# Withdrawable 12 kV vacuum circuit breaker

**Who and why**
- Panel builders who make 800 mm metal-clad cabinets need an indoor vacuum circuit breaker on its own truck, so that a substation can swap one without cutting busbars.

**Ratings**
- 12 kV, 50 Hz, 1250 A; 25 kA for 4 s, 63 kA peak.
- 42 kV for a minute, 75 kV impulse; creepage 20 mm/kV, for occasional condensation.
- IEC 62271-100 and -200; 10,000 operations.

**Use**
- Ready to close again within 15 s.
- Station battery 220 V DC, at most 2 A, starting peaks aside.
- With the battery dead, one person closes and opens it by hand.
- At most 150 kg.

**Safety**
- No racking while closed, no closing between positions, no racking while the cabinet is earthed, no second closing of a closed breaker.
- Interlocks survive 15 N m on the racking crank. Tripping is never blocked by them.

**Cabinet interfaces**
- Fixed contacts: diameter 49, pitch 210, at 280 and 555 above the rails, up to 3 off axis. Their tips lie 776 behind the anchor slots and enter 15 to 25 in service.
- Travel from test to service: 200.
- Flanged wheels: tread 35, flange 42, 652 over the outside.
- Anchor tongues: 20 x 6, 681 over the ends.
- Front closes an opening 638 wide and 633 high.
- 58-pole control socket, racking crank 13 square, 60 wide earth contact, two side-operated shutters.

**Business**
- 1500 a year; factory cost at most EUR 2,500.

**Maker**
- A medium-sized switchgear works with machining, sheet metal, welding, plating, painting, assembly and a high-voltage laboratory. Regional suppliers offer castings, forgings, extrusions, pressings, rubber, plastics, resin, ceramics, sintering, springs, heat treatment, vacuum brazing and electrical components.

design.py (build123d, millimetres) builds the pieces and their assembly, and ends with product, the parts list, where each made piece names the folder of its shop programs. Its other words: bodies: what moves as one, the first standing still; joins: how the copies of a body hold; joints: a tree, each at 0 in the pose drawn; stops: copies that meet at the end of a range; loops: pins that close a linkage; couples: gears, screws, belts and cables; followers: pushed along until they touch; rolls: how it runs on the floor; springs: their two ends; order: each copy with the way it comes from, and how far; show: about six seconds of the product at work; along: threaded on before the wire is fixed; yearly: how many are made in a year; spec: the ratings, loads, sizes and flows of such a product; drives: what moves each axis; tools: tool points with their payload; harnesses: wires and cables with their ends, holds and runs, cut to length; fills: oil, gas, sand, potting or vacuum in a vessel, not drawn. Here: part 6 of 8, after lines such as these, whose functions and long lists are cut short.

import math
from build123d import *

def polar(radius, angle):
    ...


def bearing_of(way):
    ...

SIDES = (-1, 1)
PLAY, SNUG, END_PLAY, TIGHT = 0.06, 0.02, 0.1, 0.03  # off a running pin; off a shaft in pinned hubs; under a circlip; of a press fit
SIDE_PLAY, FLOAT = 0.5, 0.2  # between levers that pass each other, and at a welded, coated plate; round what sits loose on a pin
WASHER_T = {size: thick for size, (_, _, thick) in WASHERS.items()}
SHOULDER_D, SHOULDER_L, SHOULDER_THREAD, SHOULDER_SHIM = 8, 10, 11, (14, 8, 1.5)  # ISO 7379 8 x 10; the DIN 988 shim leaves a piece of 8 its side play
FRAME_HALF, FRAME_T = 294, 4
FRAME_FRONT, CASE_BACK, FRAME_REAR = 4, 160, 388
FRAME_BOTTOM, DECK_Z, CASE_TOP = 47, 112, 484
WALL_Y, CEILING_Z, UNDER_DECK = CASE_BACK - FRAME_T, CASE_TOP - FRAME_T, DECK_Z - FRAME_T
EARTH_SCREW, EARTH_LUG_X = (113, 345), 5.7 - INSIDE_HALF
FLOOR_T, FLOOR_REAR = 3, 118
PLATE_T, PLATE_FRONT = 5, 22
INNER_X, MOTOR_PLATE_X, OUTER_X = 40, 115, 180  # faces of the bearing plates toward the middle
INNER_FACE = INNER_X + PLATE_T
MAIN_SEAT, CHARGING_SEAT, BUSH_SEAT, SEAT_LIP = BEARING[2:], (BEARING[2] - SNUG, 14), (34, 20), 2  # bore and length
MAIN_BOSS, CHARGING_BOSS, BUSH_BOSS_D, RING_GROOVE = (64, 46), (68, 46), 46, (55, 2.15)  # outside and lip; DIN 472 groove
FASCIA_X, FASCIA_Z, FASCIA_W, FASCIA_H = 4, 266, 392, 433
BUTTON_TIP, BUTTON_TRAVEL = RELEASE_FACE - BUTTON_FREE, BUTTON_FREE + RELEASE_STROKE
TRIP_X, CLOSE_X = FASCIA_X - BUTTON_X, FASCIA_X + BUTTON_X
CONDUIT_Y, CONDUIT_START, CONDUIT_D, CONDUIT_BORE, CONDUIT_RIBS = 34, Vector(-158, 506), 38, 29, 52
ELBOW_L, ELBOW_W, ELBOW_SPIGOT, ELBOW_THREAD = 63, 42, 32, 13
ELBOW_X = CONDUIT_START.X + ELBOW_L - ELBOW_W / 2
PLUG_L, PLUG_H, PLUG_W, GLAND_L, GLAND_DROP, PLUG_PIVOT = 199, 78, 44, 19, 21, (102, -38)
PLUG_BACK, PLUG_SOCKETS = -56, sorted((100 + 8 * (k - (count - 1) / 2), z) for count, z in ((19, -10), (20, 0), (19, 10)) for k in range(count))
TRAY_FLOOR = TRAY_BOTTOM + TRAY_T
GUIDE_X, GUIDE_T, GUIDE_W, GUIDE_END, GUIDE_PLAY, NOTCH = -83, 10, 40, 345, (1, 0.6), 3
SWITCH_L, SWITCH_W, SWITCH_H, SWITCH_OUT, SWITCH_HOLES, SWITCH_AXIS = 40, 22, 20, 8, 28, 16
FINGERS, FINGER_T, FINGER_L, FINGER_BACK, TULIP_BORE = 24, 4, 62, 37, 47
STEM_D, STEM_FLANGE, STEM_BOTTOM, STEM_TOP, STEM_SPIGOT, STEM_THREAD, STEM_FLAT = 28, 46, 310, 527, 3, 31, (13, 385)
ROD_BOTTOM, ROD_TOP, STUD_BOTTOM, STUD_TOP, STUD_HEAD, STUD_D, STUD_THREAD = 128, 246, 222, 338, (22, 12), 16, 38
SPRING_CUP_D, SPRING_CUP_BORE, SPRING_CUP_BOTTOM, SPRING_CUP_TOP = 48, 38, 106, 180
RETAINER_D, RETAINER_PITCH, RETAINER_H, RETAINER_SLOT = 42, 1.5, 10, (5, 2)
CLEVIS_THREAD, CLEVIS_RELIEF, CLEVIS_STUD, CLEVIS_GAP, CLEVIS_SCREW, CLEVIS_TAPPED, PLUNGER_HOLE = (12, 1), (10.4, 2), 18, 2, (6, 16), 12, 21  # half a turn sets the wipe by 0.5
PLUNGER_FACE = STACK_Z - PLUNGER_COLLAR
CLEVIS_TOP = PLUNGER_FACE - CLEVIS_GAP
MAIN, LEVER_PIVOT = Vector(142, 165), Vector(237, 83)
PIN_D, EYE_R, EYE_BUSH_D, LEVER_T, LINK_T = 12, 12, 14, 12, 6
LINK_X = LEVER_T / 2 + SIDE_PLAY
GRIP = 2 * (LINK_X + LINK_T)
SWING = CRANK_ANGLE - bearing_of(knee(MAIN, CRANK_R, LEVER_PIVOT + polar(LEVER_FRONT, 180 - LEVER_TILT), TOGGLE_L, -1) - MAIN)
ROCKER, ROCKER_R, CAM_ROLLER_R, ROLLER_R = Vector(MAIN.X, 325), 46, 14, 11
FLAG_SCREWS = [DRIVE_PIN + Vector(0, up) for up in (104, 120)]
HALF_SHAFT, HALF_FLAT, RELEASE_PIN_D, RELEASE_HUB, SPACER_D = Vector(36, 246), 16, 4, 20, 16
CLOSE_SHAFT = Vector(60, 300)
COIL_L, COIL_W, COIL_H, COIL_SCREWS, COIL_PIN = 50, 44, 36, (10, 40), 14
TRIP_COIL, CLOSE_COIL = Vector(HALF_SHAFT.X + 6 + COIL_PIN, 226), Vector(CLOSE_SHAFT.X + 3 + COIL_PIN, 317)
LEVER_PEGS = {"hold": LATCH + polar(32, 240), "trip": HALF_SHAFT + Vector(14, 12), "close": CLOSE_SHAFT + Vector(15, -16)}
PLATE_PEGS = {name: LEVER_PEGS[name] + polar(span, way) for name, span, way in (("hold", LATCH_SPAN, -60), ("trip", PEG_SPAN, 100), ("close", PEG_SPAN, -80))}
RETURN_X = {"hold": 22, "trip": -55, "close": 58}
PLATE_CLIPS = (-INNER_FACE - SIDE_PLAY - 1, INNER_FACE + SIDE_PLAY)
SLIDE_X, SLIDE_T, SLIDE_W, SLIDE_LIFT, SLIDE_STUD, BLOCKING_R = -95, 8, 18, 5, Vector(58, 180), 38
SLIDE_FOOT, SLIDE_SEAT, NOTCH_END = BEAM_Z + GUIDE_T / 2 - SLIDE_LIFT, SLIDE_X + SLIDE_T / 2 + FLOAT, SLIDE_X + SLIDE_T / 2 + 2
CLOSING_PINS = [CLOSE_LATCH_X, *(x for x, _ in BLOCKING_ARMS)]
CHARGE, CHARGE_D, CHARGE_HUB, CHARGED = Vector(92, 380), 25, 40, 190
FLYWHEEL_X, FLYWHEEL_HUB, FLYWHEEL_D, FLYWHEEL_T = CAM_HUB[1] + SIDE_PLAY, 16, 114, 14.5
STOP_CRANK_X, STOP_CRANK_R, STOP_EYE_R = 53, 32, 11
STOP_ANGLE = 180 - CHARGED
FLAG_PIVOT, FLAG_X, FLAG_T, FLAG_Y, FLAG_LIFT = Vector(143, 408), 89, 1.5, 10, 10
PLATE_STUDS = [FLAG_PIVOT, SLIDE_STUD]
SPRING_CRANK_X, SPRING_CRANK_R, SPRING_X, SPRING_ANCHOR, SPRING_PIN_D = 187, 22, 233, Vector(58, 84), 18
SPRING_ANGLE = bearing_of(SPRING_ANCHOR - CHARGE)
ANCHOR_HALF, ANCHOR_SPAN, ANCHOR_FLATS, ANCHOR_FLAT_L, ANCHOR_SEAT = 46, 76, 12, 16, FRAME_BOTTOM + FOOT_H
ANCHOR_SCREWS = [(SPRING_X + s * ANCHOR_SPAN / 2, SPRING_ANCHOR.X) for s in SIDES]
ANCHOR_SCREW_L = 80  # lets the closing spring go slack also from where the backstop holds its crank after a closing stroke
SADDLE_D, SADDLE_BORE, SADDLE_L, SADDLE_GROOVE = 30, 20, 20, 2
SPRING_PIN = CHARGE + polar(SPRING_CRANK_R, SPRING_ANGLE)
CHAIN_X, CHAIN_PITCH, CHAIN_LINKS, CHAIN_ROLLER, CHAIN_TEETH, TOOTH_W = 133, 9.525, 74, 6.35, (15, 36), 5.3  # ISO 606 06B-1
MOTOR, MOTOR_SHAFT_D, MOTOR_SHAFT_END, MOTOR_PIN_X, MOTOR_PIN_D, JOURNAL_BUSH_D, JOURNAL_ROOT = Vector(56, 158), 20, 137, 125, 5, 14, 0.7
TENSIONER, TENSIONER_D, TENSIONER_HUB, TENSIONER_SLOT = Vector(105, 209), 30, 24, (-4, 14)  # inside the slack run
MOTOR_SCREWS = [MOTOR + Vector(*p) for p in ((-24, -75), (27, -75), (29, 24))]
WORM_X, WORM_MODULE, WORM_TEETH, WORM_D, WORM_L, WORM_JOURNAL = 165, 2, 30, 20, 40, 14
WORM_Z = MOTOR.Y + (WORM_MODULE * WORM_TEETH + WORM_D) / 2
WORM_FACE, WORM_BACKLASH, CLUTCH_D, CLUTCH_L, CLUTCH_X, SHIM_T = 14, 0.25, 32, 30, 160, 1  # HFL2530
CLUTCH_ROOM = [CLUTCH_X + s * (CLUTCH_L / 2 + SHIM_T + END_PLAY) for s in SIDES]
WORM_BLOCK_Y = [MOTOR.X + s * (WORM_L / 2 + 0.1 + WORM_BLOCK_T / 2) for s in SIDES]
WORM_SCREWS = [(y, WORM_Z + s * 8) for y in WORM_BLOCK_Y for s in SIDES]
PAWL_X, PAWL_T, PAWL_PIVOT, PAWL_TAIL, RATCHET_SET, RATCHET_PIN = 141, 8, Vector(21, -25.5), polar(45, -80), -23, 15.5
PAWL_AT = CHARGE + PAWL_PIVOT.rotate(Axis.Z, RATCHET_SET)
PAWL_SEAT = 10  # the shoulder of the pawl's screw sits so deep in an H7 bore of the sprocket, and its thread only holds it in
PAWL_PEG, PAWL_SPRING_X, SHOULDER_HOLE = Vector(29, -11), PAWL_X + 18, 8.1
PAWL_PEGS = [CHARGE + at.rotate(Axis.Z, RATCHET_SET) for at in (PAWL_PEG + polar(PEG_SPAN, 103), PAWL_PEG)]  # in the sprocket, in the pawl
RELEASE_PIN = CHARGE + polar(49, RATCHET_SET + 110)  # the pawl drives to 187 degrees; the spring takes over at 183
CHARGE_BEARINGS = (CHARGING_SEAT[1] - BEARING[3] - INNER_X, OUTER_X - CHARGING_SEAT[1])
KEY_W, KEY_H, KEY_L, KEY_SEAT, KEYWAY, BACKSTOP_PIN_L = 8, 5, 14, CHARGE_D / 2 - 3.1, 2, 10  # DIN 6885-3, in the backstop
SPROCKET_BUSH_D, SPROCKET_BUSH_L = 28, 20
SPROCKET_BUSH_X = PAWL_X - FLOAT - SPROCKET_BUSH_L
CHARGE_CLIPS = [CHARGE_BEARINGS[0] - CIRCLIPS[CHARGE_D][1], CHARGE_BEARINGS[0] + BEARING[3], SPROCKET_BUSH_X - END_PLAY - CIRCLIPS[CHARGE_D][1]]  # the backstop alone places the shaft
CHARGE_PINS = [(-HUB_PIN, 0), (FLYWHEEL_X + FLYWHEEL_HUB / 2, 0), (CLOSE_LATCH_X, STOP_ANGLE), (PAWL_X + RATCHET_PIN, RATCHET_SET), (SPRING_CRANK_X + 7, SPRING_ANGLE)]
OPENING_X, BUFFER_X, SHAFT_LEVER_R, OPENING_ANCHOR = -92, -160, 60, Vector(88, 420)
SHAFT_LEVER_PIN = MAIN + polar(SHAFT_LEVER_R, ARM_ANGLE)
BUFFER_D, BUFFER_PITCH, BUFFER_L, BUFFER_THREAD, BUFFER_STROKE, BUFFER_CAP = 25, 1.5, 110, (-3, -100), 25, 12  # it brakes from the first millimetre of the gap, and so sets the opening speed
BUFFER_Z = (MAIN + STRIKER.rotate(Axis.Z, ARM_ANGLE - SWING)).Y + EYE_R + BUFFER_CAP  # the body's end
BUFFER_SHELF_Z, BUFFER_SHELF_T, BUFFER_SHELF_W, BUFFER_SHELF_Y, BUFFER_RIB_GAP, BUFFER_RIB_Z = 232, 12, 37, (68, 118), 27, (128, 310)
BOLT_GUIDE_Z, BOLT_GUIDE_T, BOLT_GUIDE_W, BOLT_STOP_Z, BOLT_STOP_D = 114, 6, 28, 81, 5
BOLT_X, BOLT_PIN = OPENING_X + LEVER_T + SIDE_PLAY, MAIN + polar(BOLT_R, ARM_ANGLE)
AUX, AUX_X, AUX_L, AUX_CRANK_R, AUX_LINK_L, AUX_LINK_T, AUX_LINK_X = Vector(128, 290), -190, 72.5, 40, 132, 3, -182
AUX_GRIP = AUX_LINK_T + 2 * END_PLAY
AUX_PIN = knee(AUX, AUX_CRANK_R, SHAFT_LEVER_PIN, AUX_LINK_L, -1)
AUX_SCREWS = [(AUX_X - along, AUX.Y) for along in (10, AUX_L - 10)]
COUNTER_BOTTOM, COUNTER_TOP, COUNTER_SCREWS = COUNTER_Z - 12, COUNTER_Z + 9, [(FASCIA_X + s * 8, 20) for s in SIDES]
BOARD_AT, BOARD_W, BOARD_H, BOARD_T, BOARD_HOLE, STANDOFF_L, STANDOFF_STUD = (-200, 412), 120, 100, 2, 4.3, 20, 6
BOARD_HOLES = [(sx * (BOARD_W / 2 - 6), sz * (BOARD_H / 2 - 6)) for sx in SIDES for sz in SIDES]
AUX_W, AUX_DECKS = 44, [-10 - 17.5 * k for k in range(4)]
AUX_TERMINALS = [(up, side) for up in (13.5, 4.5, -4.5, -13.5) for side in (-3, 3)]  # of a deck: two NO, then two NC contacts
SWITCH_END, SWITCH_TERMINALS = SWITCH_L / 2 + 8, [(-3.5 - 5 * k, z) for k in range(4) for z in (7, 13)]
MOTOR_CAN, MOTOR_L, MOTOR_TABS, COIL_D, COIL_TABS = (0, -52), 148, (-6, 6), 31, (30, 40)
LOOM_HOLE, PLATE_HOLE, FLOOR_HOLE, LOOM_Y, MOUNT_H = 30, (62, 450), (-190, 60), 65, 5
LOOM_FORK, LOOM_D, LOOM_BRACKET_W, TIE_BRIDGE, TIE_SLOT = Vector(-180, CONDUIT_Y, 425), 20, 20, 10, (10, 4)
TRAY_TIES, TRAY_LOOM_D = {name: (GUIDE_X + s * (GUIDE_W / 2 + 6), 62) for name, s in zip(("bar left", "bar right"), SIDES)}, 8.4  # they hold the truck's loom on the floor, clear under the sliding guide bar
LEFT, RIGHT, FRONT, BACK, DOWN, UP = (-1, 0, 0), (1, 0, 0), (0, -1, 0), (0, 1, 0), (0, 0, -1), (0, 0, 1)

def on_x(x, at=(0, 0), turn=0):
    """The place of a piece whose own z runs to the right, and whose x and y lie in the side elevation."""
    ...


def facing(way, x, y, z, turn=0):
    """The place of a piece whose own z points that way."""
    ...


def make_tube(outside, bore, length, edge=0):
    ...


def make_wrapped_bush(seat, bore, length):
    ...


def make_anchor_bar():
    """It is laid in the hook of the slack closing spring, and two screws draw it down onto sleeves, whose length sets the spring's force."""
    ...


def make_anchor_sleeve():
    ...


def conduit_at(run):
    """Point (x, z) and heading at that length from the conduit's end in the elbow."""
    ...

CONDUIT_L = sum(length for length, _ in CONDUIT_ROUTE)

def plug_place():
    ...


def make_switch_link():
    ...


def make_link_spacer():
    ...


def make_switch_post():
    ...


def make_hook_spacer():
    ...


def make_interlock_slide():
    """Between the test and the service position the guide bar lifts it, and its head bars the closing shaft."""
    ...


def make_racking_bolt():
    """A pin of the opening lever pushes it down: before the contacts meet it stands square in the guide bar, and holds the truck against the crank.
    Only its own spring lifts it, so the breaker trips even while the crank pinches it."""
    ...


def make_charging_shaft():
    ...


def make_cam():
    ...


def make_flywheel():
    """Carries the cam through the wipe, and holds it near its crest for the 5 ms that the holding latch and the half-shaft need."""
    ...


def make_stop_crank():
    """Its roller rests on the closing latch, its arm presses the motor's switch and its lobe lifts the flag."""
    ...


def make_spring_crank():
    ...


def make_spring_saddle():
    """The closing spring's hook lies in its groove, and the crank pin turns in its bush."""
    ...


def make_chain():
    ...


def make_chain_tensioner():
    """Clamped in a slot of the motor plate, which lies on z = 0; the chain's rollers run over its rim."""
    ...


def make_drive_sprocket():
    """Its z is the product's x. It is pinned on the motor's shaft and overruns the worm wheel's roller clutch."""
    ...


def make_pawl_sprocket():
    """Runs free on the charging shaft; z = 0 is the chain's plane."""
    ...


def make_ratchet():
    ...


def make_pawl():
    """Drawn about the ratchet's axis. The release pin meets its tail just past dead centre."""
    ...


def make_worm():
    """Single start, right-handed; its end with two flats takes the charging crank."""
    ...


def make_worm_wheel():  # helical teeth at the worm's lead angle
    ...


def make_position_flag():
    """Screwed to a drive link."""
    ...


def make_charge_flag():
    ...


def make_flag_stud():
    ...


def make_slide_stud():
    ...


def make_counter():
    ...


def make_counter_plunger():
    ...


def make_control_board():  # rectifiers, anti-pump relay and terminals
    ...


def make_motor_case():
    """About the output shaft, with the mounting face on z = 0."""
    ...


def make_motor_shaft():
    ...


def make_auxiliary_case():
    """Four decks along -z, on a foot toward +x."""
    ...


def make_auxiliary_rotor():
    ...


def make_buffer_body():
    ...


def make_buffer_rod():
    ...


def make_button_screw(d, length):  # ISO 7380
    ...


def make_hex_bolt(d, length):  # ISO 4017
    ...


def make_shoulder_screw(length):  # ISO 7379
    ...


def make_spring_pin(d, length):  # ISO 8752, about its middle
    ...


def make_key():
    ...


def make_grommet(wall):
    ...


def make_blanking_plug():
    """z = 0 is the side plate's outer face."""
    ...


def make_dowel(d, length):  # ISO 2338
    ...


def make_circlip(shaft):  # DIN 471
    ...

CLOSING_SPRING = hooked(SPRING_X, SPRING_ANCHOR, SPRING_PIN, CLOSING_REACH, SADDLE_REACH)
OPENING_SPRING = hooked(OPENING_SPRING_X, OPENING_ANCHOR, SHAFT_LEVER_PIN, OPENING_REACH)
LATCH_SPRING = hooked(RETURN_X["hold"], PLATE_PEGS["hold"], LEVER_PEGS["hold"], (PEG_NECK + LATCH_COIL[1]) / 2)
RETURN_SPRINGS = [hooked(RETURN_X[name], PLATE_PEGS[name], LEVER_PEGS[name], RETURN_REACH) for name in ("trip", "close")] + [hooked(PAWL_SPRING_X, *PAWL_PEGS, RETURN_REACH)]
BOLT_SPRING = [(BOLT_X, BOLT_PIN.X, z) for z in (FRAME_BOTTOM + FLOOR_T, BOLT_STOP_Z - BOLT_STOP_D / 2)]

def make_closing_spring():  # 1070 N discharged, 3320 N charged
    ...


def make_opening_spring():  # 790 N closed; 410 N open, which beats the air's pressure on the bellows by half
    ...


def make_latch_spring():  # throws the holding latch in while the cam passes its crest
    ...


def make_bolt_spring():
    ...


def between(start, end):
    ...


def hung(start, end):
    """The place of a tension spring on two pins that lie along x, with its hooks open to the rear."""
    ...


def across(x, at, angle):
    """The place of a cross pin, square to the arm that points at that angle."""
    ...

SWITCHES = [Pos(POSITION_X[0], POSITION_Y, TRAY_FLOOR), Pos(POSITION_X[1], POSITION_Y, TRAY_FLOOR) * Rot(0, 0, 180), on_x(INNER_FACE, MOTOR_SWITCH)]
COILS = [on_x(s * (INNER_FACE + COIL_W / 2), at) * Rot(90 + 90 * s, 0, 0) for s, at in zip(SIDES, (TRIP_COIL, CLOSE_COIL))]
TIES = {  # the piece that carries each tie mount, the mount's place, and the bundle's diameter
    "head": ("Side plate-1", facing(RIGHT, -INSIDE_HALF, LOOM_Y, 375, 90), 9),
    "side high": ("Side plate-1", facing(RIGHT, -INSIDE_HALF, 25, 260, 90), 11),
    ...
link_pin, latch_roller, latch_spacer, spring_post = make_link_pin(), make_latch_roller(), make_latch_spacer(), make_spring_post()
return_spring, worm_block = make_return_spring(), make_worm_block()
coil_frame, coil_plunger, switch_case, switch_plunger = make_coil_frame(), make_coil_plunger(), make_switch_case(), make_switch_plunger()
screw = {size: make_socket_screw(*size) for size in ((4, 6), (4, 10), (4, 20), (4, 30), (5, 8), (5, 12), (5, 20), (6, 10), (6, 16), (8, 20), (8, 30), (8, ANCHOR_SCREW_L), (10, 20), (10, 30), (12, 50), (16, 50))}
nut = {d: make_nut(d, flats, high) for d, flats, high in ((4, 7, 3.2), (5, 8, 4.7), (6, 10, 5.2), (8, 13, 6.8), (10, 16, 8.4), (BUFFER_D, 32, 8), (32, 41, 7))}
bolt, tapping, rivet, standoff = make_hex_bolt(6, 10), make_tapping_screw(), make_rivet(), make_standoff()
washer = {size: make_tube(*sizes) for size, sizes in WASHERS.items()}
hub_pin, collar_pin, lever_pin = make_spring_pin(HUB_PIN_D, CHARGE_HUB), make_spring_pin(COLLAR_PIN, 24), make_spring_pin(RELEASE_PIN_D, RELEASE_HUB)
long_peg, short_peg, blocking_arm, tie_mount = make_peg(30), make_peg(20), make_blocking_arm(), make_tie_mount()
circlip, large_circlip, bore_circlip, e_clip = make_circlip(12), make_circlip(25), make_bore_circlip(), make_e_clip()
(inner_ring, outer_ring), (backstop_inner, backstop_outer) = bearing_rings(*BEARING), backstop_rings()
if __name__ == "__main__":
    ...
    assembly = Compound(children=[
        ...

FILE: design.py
        on_x(-INNER_X, ROCKER) * make_hook_spacer(),  # Hook spacer-1
        on_x(SLIDE_X) * make_interlock_slide(),  # Interlock slide-1
        facing(LEFT, -INNER_FACE, SLIDE_STUD.X, SLIDE_STUD.Y) * make_slide_stud(),  # Slide stud-1
        facing(LEFT, SLIDE_SEAT, SLIDE_STUD.X, SLIDE_STUD.Y) * make_shoulder_screw(SHOULDER_L),  # Slide screw-1
        on_x(SLIDE_SEAT - SHOULDER_L, SLIDE_STUD) * make_tube(*SHOULDER_SHIM),  # Shoulder shim-1
        on_x(BOLT_X, (BOLT_PIN.X, 0)) * make_racking_bolt(),  # Racking bolt-1
        on_x(BOLT_X, (BOLT_PIN.X, BOLT_STOP_Z)) * make_spring_pin(BOLT_STOP_D, 30),  # Bolt stop-1
        between(*BOLT_SPRING) * make_bolt_spring(),  # Bolt spring-1
        on_x(OPENING_X - LEVER_T / 2, BOLT_PIN) * make_dowel(PIN_D, 2 * LEVER_T),  # Bolt pin-1
        *[across(x, at, 90) * lever_pin for x, at in ((TRIP_X, HALF_SHAFT), *((x, CLOSE_SHAFT) for x in CLOSING_PINS))],  # Release pin
        *[on_x(x, at) * circlip for at in (HALF_SHAFT, CLOSE_SHAFT) for x in PLATE_CLIPS],  # Release circlip
        *[facing(way, x, at.X, at.Y) * long_peg for way, x, at in ((LEFT, RETURN_X["hold"], LEVER_PEGS["hold"]), (RIGHT, RETURN_X["hold"], PLATE_PEGS["hold"]), (LEFT, PAWL_SPRING_X, PAWL_PEGS[0]))],  # Long peg
        *[facing((s * out, 0, 0), RETURN_X[name], pegs[name].X, pegs[name].Y) * short_peg for s, name in zip(SIDES, ("trip", "close")) for out, pegs in ((1, LEVER_PEGS), (-1, PLATE_PEGS))],  # Short peg
        facing(LEFT, PAWL_SPRING_X, PAWL_PEGS[1].X, PAWL_PEGS[1].Y) * short_peg,  # Pawl peg-1
        *[hung(*ends) * Rot(0, 0, turn) * return_spring for ends, turn in zip(RETURN_SPRINGS, (0, 0, 180))],  # Return spring
        hung(*LATCH_SPRING) * make_latch_spring(),  # Latch spring-1
        *[facing(LEFT, OPENING_X + LEVER_T / 2, at.X, at.Y) * spring_post for at in (SHAFT_LEVER_PIN, OPENING_ANCHOR)],  # Spring post
        *[on_x(OPENING_X + LEVER_T / 2 + END_PLAY, at) * circlip for at in (SHAFT_LEVER_PIN, OPENING_ANCHOR)],  # Post circlip
        hung(*OPENING_SPRING) * make_opening_spring(),  # Opening spring-1
        facing(DOWN, BUFFER_X, SHAFT_LEVER_PIN.X, BUFFER_Z) * make_buffer_body(),  # Buffer body-1
        facing(DOWN, BUFFER_X, SHAFT_LEVER_PIN.X, BUFFER_Z) * make_buffer_rod(),  # Buffer rod-1
        facing(UP, BUFFER_X, SHAFT_LEVER_PIN.X, BUFFER_SHELF_Z + BUFFER_SHELF_T, 30) * nut[BUFFER_D],  # Buffer nut-1

        on_x(0, CHARGE) * make_charging_shaft(),  # Charging shaft-1
        on_x(CHARGE_BEARINGS[0], CHARGE) * backstop_inner,  # Backstop inner-1
        on_x(CHARGE_BEARINGS[0], CHARGE) * backstop_outer,  # Backstop outer-1
        on_x(CHARGE_BEARINGS[0], CHARGE) * make_key(),  # Backstop key-1
        facing(BACK, CHARGING_SEAT[1] / 2 - INNER_X, CHARGE.X - CHARGING_BOSS[0] / 2, CHARGE.Y) * make_dowel(KEY_W, BACKSTOP_PIN_L),  # Backstop pin-1
        on_x(CHARGE_BEARINGS[1], CHARGE) * inner_ring,  # Charging bearing inner-1
        on_x(CHARGE_BEARINGS[1], CHARGE) * outer_ring,  # Charging bearing outer-1
        *[on_x(x, CHARGE) * large_circlip for x in CHARGE_CLIPS],  # Charging circlip
        on_x(0, CHARGE) * make_cam(),  # Cam-1
        on_x(FLYWHEEL_X, CHARGE) * make_flywheel(),  # Flywheel-1
        on_x(STOP_CRANK_X, CHARGE, STOP_ANGLE) * make_stop_crank(),  # Stop crank-1
        on_x(PAWL_X, CHARGE, RATCHET_SET) * make_ratchet(),  # Ratchet-1
        on_x(SPRING_CRANK_X, CHARGE, SPRING_ANGLE) * make_spring_crank(),  # Spring crank-1
        on_x(SPRING_X - SADDLE_L / 2, SPRING_PIN) * make_spring_saddle(),  # Spring saddle-1
        on_x(SPRING_X - SADDLE_L / 2, SPRING_PIN) * make_wrapped_bush(SADDLE_BORE, SPRING_PIN_D, SADDLE_L),  # Saddle bush-1
        on_x(SPRING_X + SADDLE_L / 2 + END_PLAY, SPRING_PIN) * make_circlip(SPRING_PIN_D),  # Saddle circlip-1
        *[across(x, CHARGE, angle) * hub_pin for x, angle in CHARGE_PINS],  # Hub pin
        hung(*CLOSING_SPRING) * Rot(0, 0, 180) * make_closing_spring(),  # Closing spring-1
        on_x(SPRING_X, SPRING_ANCHOR) * make_anchor_bar(),  # Anchor bar-1
        *[Pos(*at, ANCHOR_SEAT) * make_anchor_sleeve() for at in ANCHOR_SCREWS],  # Anchor sleeve
        *[Pos(*at, SPRING_ANCHOR.Y + ANCHOR_FLATS / 2) * screw[8, ANCHOR_SCREW_L] for at in ANCHOR_SCREWS],  # Anchor screw
        on_x(CHAIN_X, CHARGE) * make_pawl_sprocket(),  # Pawl sprocket-1
        on_x(SPROCKET_BUSH_X, CHARGE) * make_wrapped_bush(SPROCKET_BUSH_D, CHARGE_D, SPROCKET_BUSH_L),  # Sprocket bush-1
        on_x(PAWL_X, CHARGE, RATCHET_SET) * make_pawl(),  # Pawl-1
        on_x(PAWL_X - FLOAT - PAWL_SEAT, PAWL_AT) * make_shoulder_screw(PAWL_SEAT + SHOULDER_L),  # Pawl screw-1
        on_x(PAWL_X - FLOAT + SHOULDER_L - SHOULDER_SHIM[2], PAWL_AT) * make_tube(*SHOULDER_SHIM),  # Shoulder shim-2
        facing(LEFT, OUTER_X + PLATE_T + 1, RELEASE_PIN.X, RELEASE_PIN.Y) * make_dowel(PIN_D, 45),  # Pawl stop-1
        on_x(CHAIN_X) * make_chain(),  # Chain-1
        on_x(MOTOR_PLATE_X + PLATE_T, TENSIONER) * make_chain_tensioner(),  # Chain tensioner-1
        facing(LEFT, MOTOR_PLATE_X, TENSIONER.X, TENSIONER.Y) * washer[8],  # Tensioner washer-1
        facing(LEFT, MOTOR_PLATE_X - WASHER_T[8], TENSIONER.X, TENSIONER.Y) * screw[8, 20],  # Tensioner screw-1
        on_x(0, MOTOR) * make_drive_sprocket(),  # Drive sprocket-1
        on_x(OUTER_X, MOTOR) * make_wrapped_bush(JOURNAL_BUSH_D, PIN_D, 6),  # Journal bush-1
        across(MOTOR_PIN_X, MOTOR, 90) * make_spring_pin(MOTOR_PIN_D, 30),  # Motor pin-1
        on_x(MOTOR_PLATE_X, MOTOR) * make_motor_case(),  # Motor case-1
        on_x(MOTOR_PLATE_X, MOTOR) * make_motor_shaft(),  # Motor shaft-1
        *[on_x(MOTOR_PLATE_X + PLATE_T, at) * washer[6] for at in MOTOR_SCREWS],  # Motor washer
        *[on_x(MOTOR_PLATE_X + PLATE_T + WASHER_T[6], at) * make_button_screw(6, 16) for at in MOTOR_SCREWS],  # Motor screw
        on_x(WORM_X, MOTOR, 90) * make_worm_wheel(),  # Worm wheel-1
        on_x(CLUTCH_X - CLUTCH_L / 2, MOTOR) * make_tube(CLUTCH_D, CHARGE_D, CLUTCH_L),  # Hand clutch-1
        *[facing((s, 0, 0), CLUTCH_X + s * (CLUTCH_L / 2 + END_PLAY), MOTOR.X, MOTOR.Y) * make_tube(35, CHARGE_D, SHIM_T) for s in SIDES],  # Clutch washer
        on_x(CLUTCH_ROOM[1], MOTOR) * large_circlip,  # Wheel circlip-1
        facing(BACK, WORM_X, MOTOR.X, WORM_Z, 90) * make_worm(),  # Worm-1
        *[Pos(WORM_X, y, WORM_Z) * worm_block for y in WORM_BLOCK_Y],  # Worm block
        *[on_x(OUTER_X + PLATE_T, at) * screw[5, 12] for at in WORM_SCREWS],  # Block screw

        Pos() * make_position_flag(),  # Position flag-1
        *[facing(LEFT, -GRIP / 2 - FLAG_T, at.X, at.Y) * screw[4, 30] for at in FLAG_SCREWS],  # Flag screw
        *[on_x(-LINK_X, at) * make_link_spacer() for at in FLAG_SCREWS],  # Link spacer
        *[on_x(GRIP / 2, at) * nut[4] for at in FLAG_SCREWS],  # Flag nut
        Pos() * make_charge_flag(),  # Charge flag-1
        on_x(INNER_FACE, FLAG_PIVOT) * make_flag_stud(),  # Flag stud-1
        on_x(FLAG_X + FLAG_T + END_PLAY + SNUG, FLAG_PIVOT) * e_clip,  # Flag clip-1
        Pos() * make_counter(),  # Counter-1
        Pos(FASCIA_X, FLAG_Y, COUNTER_TOP) * make_counter_plunger(),  # Counter plunger-1
        *[facing(DOWN, *at, COUNTER_BOTTOM - FLOOR_T) * screw[4, 10] for at in COUNTER_SCREWS],  # Counter screw
        *[place * coil_frame for place in COILS],  # Coil frame
        *[place * Rot(0, 90, 0) * coil_plunger for place in COILS],  # Coil plunger
        *[facing((-s, 0, 0), s * INNER_X, at.X + along, at.Y) * make_hex_bolt(4, 10) for s, at in zip(SIDES, (TRIP_COIL, CLOSE_COIL)) for along in COIL_SCREWS],  # Coil screw
        *[place * switch_case for place in SWITCHES],  # Switch case
        *[place * facing(RIGHT, -pressed, 0, SWITCH_AXIS) * switch_plunger for place, pressed in zip(SWITCHES, (0, NOTCH, 0))],  # Switch plunger
        *[place * Pos(-SWITCH_W / 2, s * SWITCH_HOLES / 2, SWITCH_AXIS) * screw[4, 20] for place in SWITCHES for s in SIDES],  # Switch screw
        on_x(AUX_X, AUX) * make_auxiliary_case(),  # Auxiliary case-1
        on_x(AUX_X, AUX, bearing_of(AUX_PIN - AUX)) * make_auxiliary_rotor(),  # Auxiliary rotor-1
        *[facing(BACK, x, CASE_BACK, z) * bolt for x, z in AUX_SCREWS],  # Auxiliary bolt
        facing(LEFT, BUFFER_X + LEVER_T / 2, SHAFT_LEVER_PIN.X, SHAFT_LEVER_PIN.Y) * make_switch_post(),  # Switch post-1
        on_x(AUX_LINK_X, SHAFT_LEVER_PIN, bearing_of(AUX_PIN - SHAFT_LEVER_PIN)) * make_switch_link(),  # Switch link-1
        facing(LEFT, AUX_LINK_X - AUX_GRIP / 2 - SNUG, SHAFT_LEVER_PIN.X, SHAFT_LEVER_PIN.Y) * e_clip,  # Switch clip-1
        on_x(AUX_LINK_X + AUX_GRIP / 2 + SNUG, AUX_PIN) * e_clip,  # Switch clip-2
        facing(FRONT, BOARD_AT[0], WALL_Y - STANDOFF_L, BOARD_AT[1]) * make_control_board(),  # Control board-1
        *[facing(FRONT, BOARD_AT[0] + x, WALL_Y, BOARD_AT[1] + z) * standoff for x, z in BOARD_HOLES],  # Standoff
        *[facing(FRONT, BOARD_AT[0] + x, WALL_Y - STANDOFF_L - BOARD_T, BOARD_AT[1] + z) * screw[4, 6] for x, z in BOARD_HOLES],  # Board screw
        *[place * tie_mount for _, place, _ in TIES.values()],  # Tie mount
        *[on_x(x, PLATE_HOLE) * make_grommet(PLATE_T) for x in (-INNER_FACE, INNER_X)],  # Plate grommet
        Pos(*FLOOR_HOLE, FRAME_BOTTOM) * make_grommet(FLOOR_T),  # Floor grommet-1
        *[facing((s, 0, 0), s * FRAME_HALF, LEVER_PIVOT.X, LEVER_PIVOT.Y) * make_blanking_plug() for s in SIDES],  # Blanking plug
    ])


# ---------------------------------------------------------------- the product

STEEL, SHEET, CASE_STEEL, ALLOY, FREE, COPPER, STAINLESS = "mild steel S235", "steel DC01", "case-hardening steel 16MnCr5", "alloy steel 42CrMo4", "free-cutting steel 11SMnPb30", "copper ETP", "stainless steel 304"
STRONG_STEEL, CARBON_STEEL, BRONZE, PURE_COPPER, CONDUCTOR, EPOXY, SILICONE, PLASTIC = "structural steel S355", "steel C45", "bronze CuSn12", "copper OFHC", "aluminium 6101-T6", "cast epoxy", "silicone HTV", "ABS V0"
PAINT, ZINC, YELLOW_ZINC, BLACK, RESIN, HOOD = "#c6c7c8 paint", "zinc steel", "brass", "blackened steel", "#3b3a42 plastic", "#b4c2b0 plastic"
PLUG_SET = "58-pole secondary plug 250 V 10 A with lock lever, corrugated conduit 38 and M32 elbow"
GEAR_MOTOR = "permanent-magnet gear motor 220 V DC 70 W, 12 rpm, 28 N m, with freewheel"
COIL = "release solenoid 220 V DC 200 W short duty, stroke 7, with return spring"

SWITCH = "plunger limit switch 250 V 10 A, 2 NO + 2 NC, push-in terminals"
AUXILIARY = "rotary auxiliary switch 250 V 10 A, 8 NO + 8 NC, push-in terminals, with crank"
COUNTER = "five-digit mechanical stroke counter"
BUFFER = "industrial shock absorber M25 x 1.5, stroke 25, 136 N m, for an effective mass of 6 kg at 5 m/s, with its own positive stop"
BACKSTOP = "sprag clutch ball bearing CSK25 PP, 85 N m, 25 x 52 x 15"
NEEDLE_BEARING = "full-complement drawn cup needle bearing HN1210, 12 x 16 x 10"
POLES, ARMS = (1, 2, 3), range(1, 7)


def made(material, finish, *names, **more):
    return {name: {"folder": name.lower().replace(" ", "_"), "material": material, "finish": finish, **more} for name in names}


def bought(what, *names, **more):
    return {name: {"bought": what, **more} for name in names}


def thread(male, d, pitch, start, end):
    return {"male": male, "d": d, "pitch": pitch, "from": start, "to": end}


def copies(name, first, last=None):
    """copies("Pin", 3) is Pin-1 to Pin-3; copies("Pin", 4, 6) is Pin-4 to Pin-6."""
    return [f"{name}-{k}" for k in (range(first, last + 1) if last else range(1, first + 1))]


def share(name, each, k):
    """The copies that belong to the k-th pole, arm or side."""
    return copies(name, each * (k - 1) + 1, each * k)


def point_of(place, *point):
    return [round(v, 2) for v in (place * Pos(*point)).position]


def way_of(place, way):
    return [round(v, 4) for v in (place * Pos(way)).position - place.position]


def link_pin_set(k):
    return [f"Link pin-{k}", f"Link circlip-{k}"]


def hinge(name, x, at, span=None, on="frame", axis=RIGHT, **more):
    return {"name": name, "type": "hinge", "on": on, "moves": name, "at": [x, Vector(at).X, Vector(at).Y], "axis": axis, **({"range": span} if span else {}), **more}


def slide(name, x, at, axis, span, on="frame", **more):
    return {**hinge(name, x, at, span, on, axis, **more), "type": "slide"}


def put(what, way=None, travel=None, **more):
    return {"put": [what] if isinstance(what, str) else what, **({"from": way, "travel": travel} if way else {}), **more}


def group(name, *steps):
    return {"group": name, "steps": list(steps)}


def from_front(what, *moves):
    """Comes in through the open front; the moves lead from its place outward."""
    return put(what, path=[*moves, [0, -180, 0]])


def crosswise(angle, travel):
    return [0, *tuple(polar(travel, angle))[:2]]


def pinned(out, *numbers):
    """The pins of the right pole, every third, and that of the drive links have their heads to the right."""
    heads = {k: 1 if k % 3 == 0 or k == 13 else -1 for k in numbers}
    return [put(f"Link {name}-{k}", path=[[side * travel, 0, 0], out]) for k, side in heads.items() for name, travel in (("pin", 62 if k in (2, 13) else 30), ("circlip", -5))]


def pole_steps(k):
    lower, upper = 2 * k - 1, 2 * k
    return [
        group(f"moving contact {k}", put(f"Moving stem-{k}"), *(put(f"Contact {name}-{lower}", UP, 12) for name in ("cup", "support", "disc")), put(f"Bellows shield-{k}", DOWN, 110), put(f"Bellows-{k}", DOWN, 110),
              group(f"lower end {k}", put(f"End cup-{lower}"), put(f"End shield-{lower}", UP, 12)), put(f"@lower end {k}", DOWN, 70)),
        group(f"fixed contact {k}", put(f"End cup-{upper}"), put([f"Getter-{k}", f"End shield-{upper}"], DOWN, 12), put(f"Fixed stem-{k}", UP, 80), *(put(f"Contact {name}-{upper}", DOWN, 12) for name in ("cup", "support", "disc"))),
        group(f"bottle {k}", put(f"Envelope-{k}"), put(f"Vapour shield-{k}", DOWN, 140), put(f"@moving contact {k}", DOWN, 90), put(f"@fixed contact {k}", UP, 90)),
        group(f"rod {k}", put([f"Rod stud-{k}", f"Spring cup-{k}"]), put(f"Pull rod-{k}", RIGHT, 60), put(f"Contact spring-{k}", DOWN, 60), put(f"Rod plunger-{k}", DOWN, 70), put(f"Rod retainer-{k}", DOWN, 40)),
        group(f"foil {k}", put(f"Foil link-{k}"), put(f"Clamp plate-{k}", RIGHT, 90), put(f"Stem washer-{k}", RIGHT, 60), put(f"@rod {k}", DOWN, 95)),
        group(f"pole {k}", put(f"@bottle {k}"), put(f"Jacket-{k}", UP, 180), put(f"Upper terminal-{k}", UP, 10), *(put(f"Terminal {name}-{k}", UP, 80) for name in ("washer", "bolt", "plug")),
              put([f"Lower terminal-{k}", *share("Pole insert", 4, k)], DOWN, 10), put(f"Pole body-{k}", UP, 500),  # cast round them in the mould
              put(f"Stem guide-{k}", DOWN, 270), put(f"@foil {k}", DOWN, 235), put(share("Foil washer", 2, k), DOWN, 180), put(share("Foil screw", 2, k), DOWN, 180),
              put(f"Rod clevis-{k}", DOWN, 35), put(f"Clevis screw-{k}", DOWN, 70)),
    ]


def tulip_steps(k):
    fingers = [put(one, [way.X, 0, -way.Y], 15) for n, one in enumerate(share("Finger", FINGERS, k)) for way in [polar(1, 360 * n / FINGERS)]]
    return group(f"tulip {k}", put(f"Finger carrier-{k}"), *fingers, *(put(one, in_place="opened") for one in share("Garter spring", 4, k)))


def wheel_steps(k, side):
    out, inward = (side, 0, 0), (-side, 0, 0)
    return [group(f"wheel {k}", put(f"Wheel-{k}"), put(f"Wheel bush-{k}", inward, 20)), put(f"@wheel {k}", out, 10), put(f"Axle-{k}", out, 40), put(f"Axle nut-{k}", path=[[-30 * side, 0, 0], [0, 0, 40]])]


def bushed(copy):
    return group(f"bushed {copy.lower()}", put(copy), put([f"Eye bush-{k}" for k, eye in enumerate(BUSHED_EYES, 1) if eye == copy], RIGHT, 30))


def tie_steps(first, last):
    return [put(f"Tie mount-{k}", way_of(place, UP), 5) for k, (_, place, _) in enumerate(TIES.values(), 1) if first <= k <= last]


def side_steps(k, out):
    """What goes on from the left (1) or the right (2)."""
    return [put(f"Shutter ramp-{k}", out, 20), put(share("Ramp bolt", 2, k), out, 15), put(("Left barrier-1", "Right barrier-1")[k - 1], out, 40), put(share("Barrier washer", 2, k), out, 10), put(share("Barrier bolt", 2, k), out, 15)]


OUTWARD, BUTTONS = ((1, LEFT), (2, RIGHT)), ((1, "Trip button-1"), (2, "Close button-1"))
EARTH_LINKS = (1, "Left earth link-1", RIGHT), (2, "Right earth link-1", LEFT)
MAIN_BOSSES = {1: "Main boss-1", 2: "Floating boss-1"}
CIRCLIP_SEATS = {
    "Rocker": ["Rocker pin-1"], "Post": copies("Spring post", 2), "Release": 2 * ["Half shaft-1"] + 2 * ["Closing shaft-1"], "Main": 2 * ["Main shaft-1"], "Bore": MAIN_BOSSES.values(),
    "Charging": 3 * ["Charging shaft-1"], "Saddle": ["Spring crank-1"], "Wheel": ["Drive sprocket-1"],
}
BUSHED_EYES = ["Pole crank-1", "Drive crank-1", "Pole crank-2", *copies("Pole lever", 3) * 2, "Drive crank-1"]
PLUG_AXIS = (plug_place() * Pos(PLUG_PIVOT)).position
OPEN = {"trip button": BUTTON_TRAVEL, "main shaft": -SWING}

# Wiring. The cabinet gives 220 V, DC or AC, through the secondary plug; each branch has its rectifier on the board.
# Terminals 1-2 and 3-4 of a switch or deck are normally open, 5-6 and 7-8 normally closed. Each path: net, from, to; the first two feed the branch.
BRANCHES = [
    (0.6, [("MOTOR_A", "plug0.1", "supply.1"), ("MOTOR_B", "plug0.2", "supply.2"),  # runs until the spring is charged
           ("MOTOR+", "units.1", "spring.5"), ("MOTOR_RUN", "spring.6", "motor.1"), ("MOTOR-", "motor.2", "units.2")]),
    (0.9, [("CLOSE_A", "plug0.3", "supply.3"), ("CLOSE_B", "plug0.4", "supply.4"),  # closes only in the test or service position, charged and open
           ("CLOSE_FREE", "units.4", "truck.9"), ("CLOSE_PLACED", "truck.10", "spring.1"), ("CLOSE_READY", "spring.2", "deck1.5"), ("CLOSE_COIL", "deck1.6", "close.1"), ("CLOSE-", "close.2", "units.6"),
           ("CLOSE+", "units.3", "deck1.3"), ("ANTI_PUMP", "deck1.4", "units.5")]),  # a command that stays on picks up the relay
    (0.9, [("TRIP_A", "plug0.5", "supply.5"), ("TRIP_B", "plug0.6", "supply.6"),  # trips only when closed
           ("TRIP+", "units.7", "deck1.1"), ("TRIP_COIL", "deck1.2", "trip.1"), ("TRIP-", "trip.2", "units.8")]),
]
POSITION_SIGNALS = [f"{switch}.{pin}" for switch in ("test", "service") for pin in (1, 2, 5, 6)]
POSITION_CONTACTS = [(net, *ends) for net, pin, terminal in (("CLOSE_FREE", 9, 7), ("CLOSE_PLACED", 10, 8))  # side by side, by twin ferrules; a switch is let go in its own position
                     for ends in ((f"main.{pin}", f"service.{terminal}"), (f"service.{terminal}", f"test.{terminal}"))]
CASE_SIGNALS = ["deck1.7", "deck1.8", *(f"spring.{pin}" for pin in (3, 4, 7, 8))]
FREE_DECKS = (2, 3, 4)  # are wired on the bench, to one plug
SIGNALS = {"switch": [f"deck{deck}.{pin}" for deck in FREE_DECKS for pin in range(1, 9)], "main": CASE_SIGNALS + POSITION_SIGNALS}
SIGNAL_PINS = [(name, f"{plug}.{pin}") for plug, names in SIGNALS.items() for pin, name in enumerate(names, 1)]
POWER_WIRE, SIGNAL_WIRE = "1 mm2 grey", "0.75 mm2 grey"
FIRST_SIGNAL_PIN, EARTH_PIN, PLUG_BUNCH = 7, 58, 12  # in the hood the wires part into bunches
HOOD_FORKS = {"hood": 64, "gland": 0}


def plug_pin(pin):
    return f"plug{(pin - 1) // PLUG_BUNCH}.{pin}"


def signal_net(terminal):
    return terminal.upper().replace(".", "_")


def terminals(copy, by, place, out, points, first=1):
    """The end of a harness at terminals that are given in that copy's coordinates."""
    middle = sum((Vector(p) for p in points), Vector()) / len(points)
    return {"on": copy, "by": by, "at": point_of(place, middle), "out": way_of(place, out), "pins": {str(k): point_of(place, p) for k, p in enumerate(points, first)}}


def switch_end(k):
    return terminals(f"Switch case-{k}", "ferrule", SWITCHES[k - 1], BACK, [(x, SWITCH_END, z) for x, z in SWITCH_TERMINALS])


def deck_end(k):
    return terminals("Auxiliary case-1", "ferrule", on_x(AUX_X, AUX), LEFT, [(-AUX_W / 2, up, AUX_DECKS[k - 1] + side) for up, side in AUX_TERMINALS])


def tied(first, last):
    return {name: {"tie": f"Tie mount-{k}", "at": point_of(place, 0, 0, MOUNT_H + d / 2), "along": way_of(place, RIGHT)} for k, (name, (_, place, d)) in enumerate(TIES.items(), 1) if first <= k <= last}


IN_CONDUIT = [[round(p.X), CONDUIT_Y, round(p.Y)] for k in range(11, -1, -1) for p, _ in [conduit_at(CONDUIT_L * k / 12)]]
TRUCK_PLUG = {"by": "Mini-Fit 2x5", "at": [-258, 40, 108], "row": BACK}
MAIN_PLUG = {"by": "Mini-Fit 2x7", "at": [-256, CONDUIT_Y, 352], "row": BACK}
SWITCH_PLUG = {"by": "Mini-Fit 2x12", "at": [-214, CONDUIT_Y, 352], "row": LEFT}
HARNESSES = [
    {
        "name": "Switch loom",
        "after": "Tie mount-11",
        "ends": {"plug": {**SWITCH_PLUG, "out": DOWN, "mates": "Plug loom.switch"}, **{f"deck{deck}": deck_end(deck) for deck in FREE_DECKS}},
        "runs": [["plug", length, f"deck{deck}"] for deck, length in zip(FREE_DECKS, (102, 105, 110))],
        "wires": [[signal_net(end), f"plug.{pin}", end, SIGNAL_WIRE] for pin, end in enumerate(SIGNALS["switch"], 1)],
    },
    {
        "name": "Main loom",
        "after": "Tie mount-11",
        "ends": {
            "plug": {**MAIN_PLUG, "out": DOWN, "mates": "Plug loom.main"},
            "units": {"board": "Control board-1", "ref": "J2"},
            "deck1": deck_end(1),
            "spring": switch_end(3),
            **{name: terminals(f"Coil frame-{k}", "spade 4.8", COILS[k - 1], BACK, [(x, COIL_D / 2 + 1, 0) for x in COIL_TABS]) for k, name in enumerate(("trip", "close"), 1)},
            "motor": terminals("Motor case-1", "spade 4.8", on_x(MOTOR_PLATE_X, MOTOR) * Pos(MOTOR_CAN), DOWN, [(x, 0, -MOTOR_L - 1) for x in MOTOR_TABS]),
            "truck": {**TRUCK_PLUG, "out": UP, "mates": "Truck loom.main"},
        },
        "holds": {**tied(1, 11), "fork": {"at": [-195, LOOM_Y, 445], "along": LEFT}, "side": {"at": [-278, CONDUIT_Y, 295], "along": DOWN}, "right": {"at": [68, *PLATE_HOLE], "along": RIGHT}},
        "runs": [
            {"via": ["fork", 130, "head", 90, "side", 38, "side high"], "cover": "ties"},
            ["fork", 90, "units"], ["head", 140, "deck1"], ["side", 54, "plug"],
            {"via": ["side high", 97, "side low"], "cover": "white spiral"},
            ["side low", 60, "truck"],
            {"via": ["side low", 135, "floor left", 128, "floor right", 95, "motor"], "cover": "sleeve"},
            {"via": ["fork", 95, "roof left", 128, [-INNER_X, *PLATE_HOLE], "roof right", 78, [INNER_X, *PLATE_HOLE], "right"], "cover": "ties"},
            {"via": ["roof left", 100, "plate high", 133, "plate low", 45, "trip"], "cover": "sleeve"},
            ["right", 58, "spring"],
            {"via": ["right", 115, "wall high", 112, "wall low", 120, [90, 135, 262], "close"], "cover": "sleeve"},
        ],
        "wires": [
            *([*path, POWER_WIRE, amps] for amps, paths in BRANCHES for path in paths[2:]),
            *([signal_net(name), f"plug.{pin}", end, SIGNAL_WIRE] for pin, (name, end) in enumerate(zip(SIGNALS["main"], CASE_SIGNALS + [f"truck.{k}" for k in range(1, 9)]), 1)),
        ],
    },
    {
        "name": "Plug loom",
        "after": "Elbow nut-1",
        "ends": {
            **{f"plug{k}": terminals("Plug insert-1", "solder", plug_place(), BACK, [(x, PLUG_BACK, z) for x, z in PLUG_SOCKETS[k * PLUG_BUNCH:][:PLUG_BUNCH]], k * PLUG_BUNCH + 1) for k in range(5)},
            "supply": {"board": "Control board-1", "ref": "J1"},
            "earth": {"on": "Earth screw-1", "by": "ring M5", "at": [EARTH_LUG_X, *EARTH_SCREW], "out": FRONT, "row": RIGHT},
            "main": {**MAIN_PLUG, "out": UP, "mates": "Main loom.plug", "fitted_in_place": True},
            "switch": {**SWITCH_PLUG, "out": UP, "mates": "Switch loom.plug", "fitted_in_place": True},
        },
        "holds": {
            **{name: {"at": point_of(plug_place(), x, -GLAND_DROP), "along": way_of(plug_place(), LEFT)} for name, x in HOOD_FORKS.items()},
            "fork": {"tie": "Loom bracket-1", "at": list(LOOM_FORK), "along": LEFT},
            "corner": {"at": [-240, CONDUIT_Y, 410], "along": [-0.7, 0, -0.7]},
        },
        "runs": [
            ["plug0", 56, "gland"], ["plug1", 89, "gland"], ["plug2", 56, "hood"], ["plug3", 89, "hood"], ["plug4", 136, "hood"],
            {"via": ["hood", 65, "gland"], "cover": "sleeve"},
            {"via": ["gland", 650, *IN_CONDUIT, [ELBOW_X, CONDUIT_Y, CEILING_Z], [ELBOW_X - 8, CONDUIT_Y, 450], "fork"], "cover": "sleeve"},
            ["fork", 118, "supply"], ["fork", 80, "switch"],
            {"via": ["fork", 64, "corner"], "cover": "sleeve"},
            ["corner", 53, "main"], ["corner", 110, "earth"],
        ],
        "wires": [
            *([*path, POWER_WIRE, amps] for amps, paths in BRANCHES for path in paths[:2]),
            *([signal_net(name), plug_pin(pin), end, SIGNAL_WIRE] for pin, (name, end) in enumerate(SIGNAL_PINS, FIRST_SIGNAL_PIN)),
            ["PE", plug_pin(EARTH_PIN), "earth.1", "2.5 mm2 green-yellow"],
        ],
    },
    {
        "name": "Truck loom",
        "after": "Tie mount-13",
        "ends": {"main": {**TRUCK_PLUG, "out": DOWN, "mates": "Main loom.truck"}, "test": switch_end(1), "service": switch_end(2)},
        "holds": {**tied(12, 13), **{name: {"tie": "Tray-1", "at": [*at, TRAY_FLOOR + TRAY_LOOM_D / 2], "along": RIGHT} for name, at in TRAY_TIES.items()}},
        "runs": [{"via": ["main", 145, [*FLOOR_HOLE, FRAME_BOTTOM], "tray left"], "cover": "ties"}, ["tray left", 115, "tray rear", 94, [-143, 190, 17], "test"], ["tray left", 52, "bar left", 52, "bar right", 42, "service"]],
        "wires": [*([signal_net(end), f"main.{k}", end, SIGNAL_WIRE] for k, end in enumerate(POSITION_SIGNALS, 1)), *([*path, POWER_WIRE, BRANCHES[1][0]] for path in POSITION_CONTACTS)],
    },
]

product = {
    "name": "Withdrawable 12 kV vacuum circuit breaker",
    "yearly": 1500,
    "pieces": {
        **made(STEEL, PAINT, "Side plate", "Back wall", "Roof", "Floor plate", "Frame foot", "Motor plate", "Outer plate", "Distance bar", "Lever lug", "Main boss", "Floating boss", "Bush boss", "Charging boss", "Spring bracket", "Bolt guide", "Buffer rib", "Anchor block", "Counter shelf", "Loom bracket"),
        **made(STRONG_STEEL, ZINC, "Anchor bar", "Crossbeam", "Beam lip", "Drive guard", "Earthing bar", "Racking bolt"),
        **made(STEEL, PAINT, "Buffer shelf", threads=[thread(False, BUFFER_D, BUFFER_PITCH, [0, 0, 0], [0, 0, BUFFER_SHELF_T])]),
        **made(STEEL, PAINT, "Inner plate", threads=[thread(False, 8, 1, [at.X, at.Y, 0], [at.X, at.Y, PLATE_T]) for at in PLATE_STUDS]),
        **made(SHEET, PAINT, "Front cover", "Left barrier", "Right barrier", "Top barrier", "Gusset", "Plug bracket", "Hook pocket"),
        **made(PLASTIC, "#a6a8a8 plastic", "Fascia"),
        **made(PLASTIC, "#dc2830 plastic", "Trip button", folder="button"),
        **made(PLASTIC, "#12a468 plastic", "Close button", folder="button"),
        **made("TPE", "black plastic", "Bearing cap"),
        **made(SHEET, "#d42028 paint", "Position flag"),
        **made(SHEET, "#f09a70 paint", "Charge flag"),
        **made(SHEET, YELLOW_ZINC, "Shutter ramp"),
        **made(SHEET, ZINC, "Tray", "Beam end", "Tongue guide", "Switch link", "Closing hook"),
        **made(STEEL, ZINC, "Truck post", "Guide bar", "Tongue", "Screw catch", "Lock block", "Earthing gate", "Bar guide", "Clamp plate"),
        **made(STEEL, BLACK, "Flywheel"),
        **made(STEEL, "chrome", "Handle"),
        **made("cast steel", ZINC, "Crank socket"),
        **made(FREE, ZINC, "Screw collar", "Catch collar", "Anchor sleeve", "Lock pin", "Button stem", "Latch spacer", "Hook spacer", "Link spacer", "Switch post", "Spring saddle", "Chain tensioner"),
        **made(FREE, ZINC, "Flag stud", "Slide stud", threads=[thread(True, 8, 1, [0, 0, -1.3], [0, 0, -PLATE_T - 1])]),
        **made(CARBON_STEEL, ZINC, "Wheel", "Axle", "Toggle link", "Drive link", "Pole lever", "Trip lever", "Interlock slide", "Blocking arm"),
        **made(CARBON_STEEL, ZINC, "Spring cup", threads=[thread(False, RETAINER_D, RETAINER_PITCH, [0, 0, SPRING_CUP_BOTTOM], [0, 0, SPRING_CUP_BOTTOM + RETAINER_H - 3])]),
        **made(CARBON_STEEL, ZINC, "Rod retainer", threads=[thread(True, RETAINER_D, RETAINER_PITCH, [0, 0, 0], [0, 0, RETAINER_H])]),
        **made(CARBON_STEEL, ZINC, "Rod stud", threads=[thread(True, 12, 1.75, [0, 0, STUD_TOP], [0, 0, STUD_TOP - STUD_THREAD])]),
        **made(CARBON_STEEL, ZINC, "Rod plunger", threads=[thread(False, *CLEVIS_THREAD, [0, 0, PLUNGER_FACE], [0, 0, PLUNGER_FACE + CLEVIS_STUD])]),
        **made(ALLOY, ZINC, "Rod clevis", threads=[thread(True, *CLEVIS_THREAD, [0, 0, CLEVIS_TOP + CLEVIS_STUD], [0, 0, CLEVIS_TOP + CLEVIS_RELIEF[1]])]),
        **made(CARBON_STEEL, "steel", "Racking screw"),
        **made(BRONZE, "bronze", "Racking nut", "Worm wheel", "Worm block"),
        **made(COPPER, "tin", "Earth strip", "Left earth link", "Right earth link"),
        **made(CONDUCTOR, "silver", "Upper terminal", "Lower terminal"),
        **made(COPPER, "silver", "Contact arm", "Finger"),
        **made(PURE_COPPER, "copper", "Fixed stem", "Contact cup"),
        **made(PURE_COPPER, "copper", "Moving stem", threads=[thread(False, 12, 1.75, [0, 0, STEM_BOTTOM], [0, 0, STEM_BOTTOM + STEM_THREAD])]),
        **made("copper-chromium contact", "copper", "Contact disc"),
        **made("ceramic Al2O3", "white", "Envelope"),
        **made("nickel alloy Kovar", "nickel", "End cup"),
        **made(STAINLESS, "stainless steel", "Vapour shield", set=True),
        **made(STAINLESS, "nickel", "End shield", "Bellows shield", "Bellows", "Contact support"),
        **made(STAINLESS, "stainless steel", "Finger carrier"),
        **made("PA6", "white plastic", "Stem guide"),
        **made(EPOXY, RESIN, "Pole body", "Pull rod"),
        **made(SILICONE, RESIN, "Arm sleeve", "Jacket"),
        **made("brass C360", "brass", "Pole insert", "Carrier bush"),
        **made(ALLOY, BLACK, "Main shaft", "Charging shaft", "Half shaft", "Closing shaft", "Spring post", "Pawl sprocket"),
        **made(ALLOY, "nickel", "Worm"),
        **made(ALLOY, YELLOW_ZINC, "Pole crank", "Drive crank", "Shaft lever", "Rocker", "Stop crank", "Spring crank"),
        **made(CASE_STEEL, BLACK, "Cam", "Cam roller", "Latch roller", "Holding latch", "Closing latch", "Ratchet", "Pawl", "Link pin", "Roller pin", "Rocker pin", "Pivot pin", "Latch pin", "Drive sprocket"),
        **made("spring steel", BLACK, "Closing spring", "Opening spring", "Return spring", "Latch spring", "Tongue spring", "Lock spring", "Bar spring", "Bolt spring", "Button spring"),
        **made("FR4", "green", "Control board"),
        **bought(PLUG_SET, "Conduit elbow", material="PA6", finish=HOOD, grams=60, threads=[thread(True, ELBOW_SPIGOT, 1.5, [0, 0, 0], [0, 0, -ELBOW_THREAD])]),
        **bought("lock nut M32 x 1.5", "Elbow nut", material="PA6", finish=HOOD, grams=5, threads=[thread(False, ELBOW_SPIGOT, 1.5, [0, 0, 0], [0, 0, 7])]),
        **bought(PLUG_SET, "Conduit", material="PVC-coated steel", finish="#4a4b4d plastic", grams=260),
        **bought(PLUG_SET, "Plug hood", material="PC", finish=HOOD, grams=170),
        **bought(PLUG_SET, "Plug lever", material="PC", finish=HOOD, grams=55),
        **bought(PLUG_SET, "Plug insert", material="PBT-GF30", finish="black plastic", grams=220),
        **bought(GEAR_MOTOR, "Motor case", material="steel", finish="black paint", grams=2600, threads=[thread(False, 6, 1, [p.X, p.Y, 0], [p.X, p.Y, -14]) for p in (at - MOTOR for at in MOTOR_SCREWS)]),
        **bought(GEAR_MOTOR, "Motor shaft", material="steel", finish="steel", grams=130),
        **bought("drawn cup roller clutch with two radial needle bearings HFL2530", "Hand clutch", material="steel", finish="steel", grams=44),
        **bought(BACKSTOP, "Backstop inner", material="steel", finish="steel", grams=42),
        **bought(BACKSTOP, "Backstop outer", material="steel", finish="steel", grams=108),
        **bought("parallel key DIN 6885 B 8 x 5 x 14", "Backstop key", material="steel", finish="steel", grams=4.4),
        **bought(NEEDLE_BEARING, "Roller bearing cup", material="case-hardened sheet steel", finish="bright steel", grams=2.53),
        **bought(NEEDLE_BEARING, "Roller bearing needles", material="bearing steel 100Cr6", finish="bright steel", grams=3),
        **bought(f"roller chain 06B-1, simplex, {CHAIN_LINKS} pitches with its spring-clip connecting link", "Chain", material="steel", finish="steel", grams=289),
        **bought(COIL, "Coil frame", material="steel", finish=ZINC, grams=380, threads=[thread(False, 4, 0.7, [x, 0, s * COIL_W / 2], [x, 0, s * (COIL_W / 2 - 6)]) for x in COIL_SCREWS for s in SIDES]),
        **bought(COIL, "Coil plunger", material="steel", finish="steel", grams=30),
        **bought(SWITCH, "Switch case", material="PA6", finish="black plastic", grams=30),
        **bought(SWITCH, "Switch plunger", material="steel", finish="steel", grams=3),
        **bought(AUXILIARY, "Auxiliary case", material="PC", finish="#d8d4c4 plastic", grams=270, threads=[thread(False, 6, 1, [WALL_Y - AUX.X, 0, x - AUX_X], [16, 0, x - AUX_X]) for x, _ in AUX_SCREWS]),
        **bought(AUXILIARY, "Auxiliary rotor", material="steel", finish=ZINC, grams=55),
        **bought(COUNTER, "Counter", material="ABS", finish="black plastic", grams=30, threads=[thread(False, 4, 0.7, [*at, COUNTER_BOTTOM], [*at, COUNTER_BOTTOM + 8]) for at in COUNTER_SCREWS]),
        **bought(COUNTER, "Counter plunger", material="steel", finish="steel", grams=4),
        **bought(BUFFER, "Buffer body", material="steel", finish=BLACK, grams=289, threads=[thread(True, BUFFER_D, BUFFER_PITCH, *([0, 0, z] for z in BUFFER_THREAD))]),
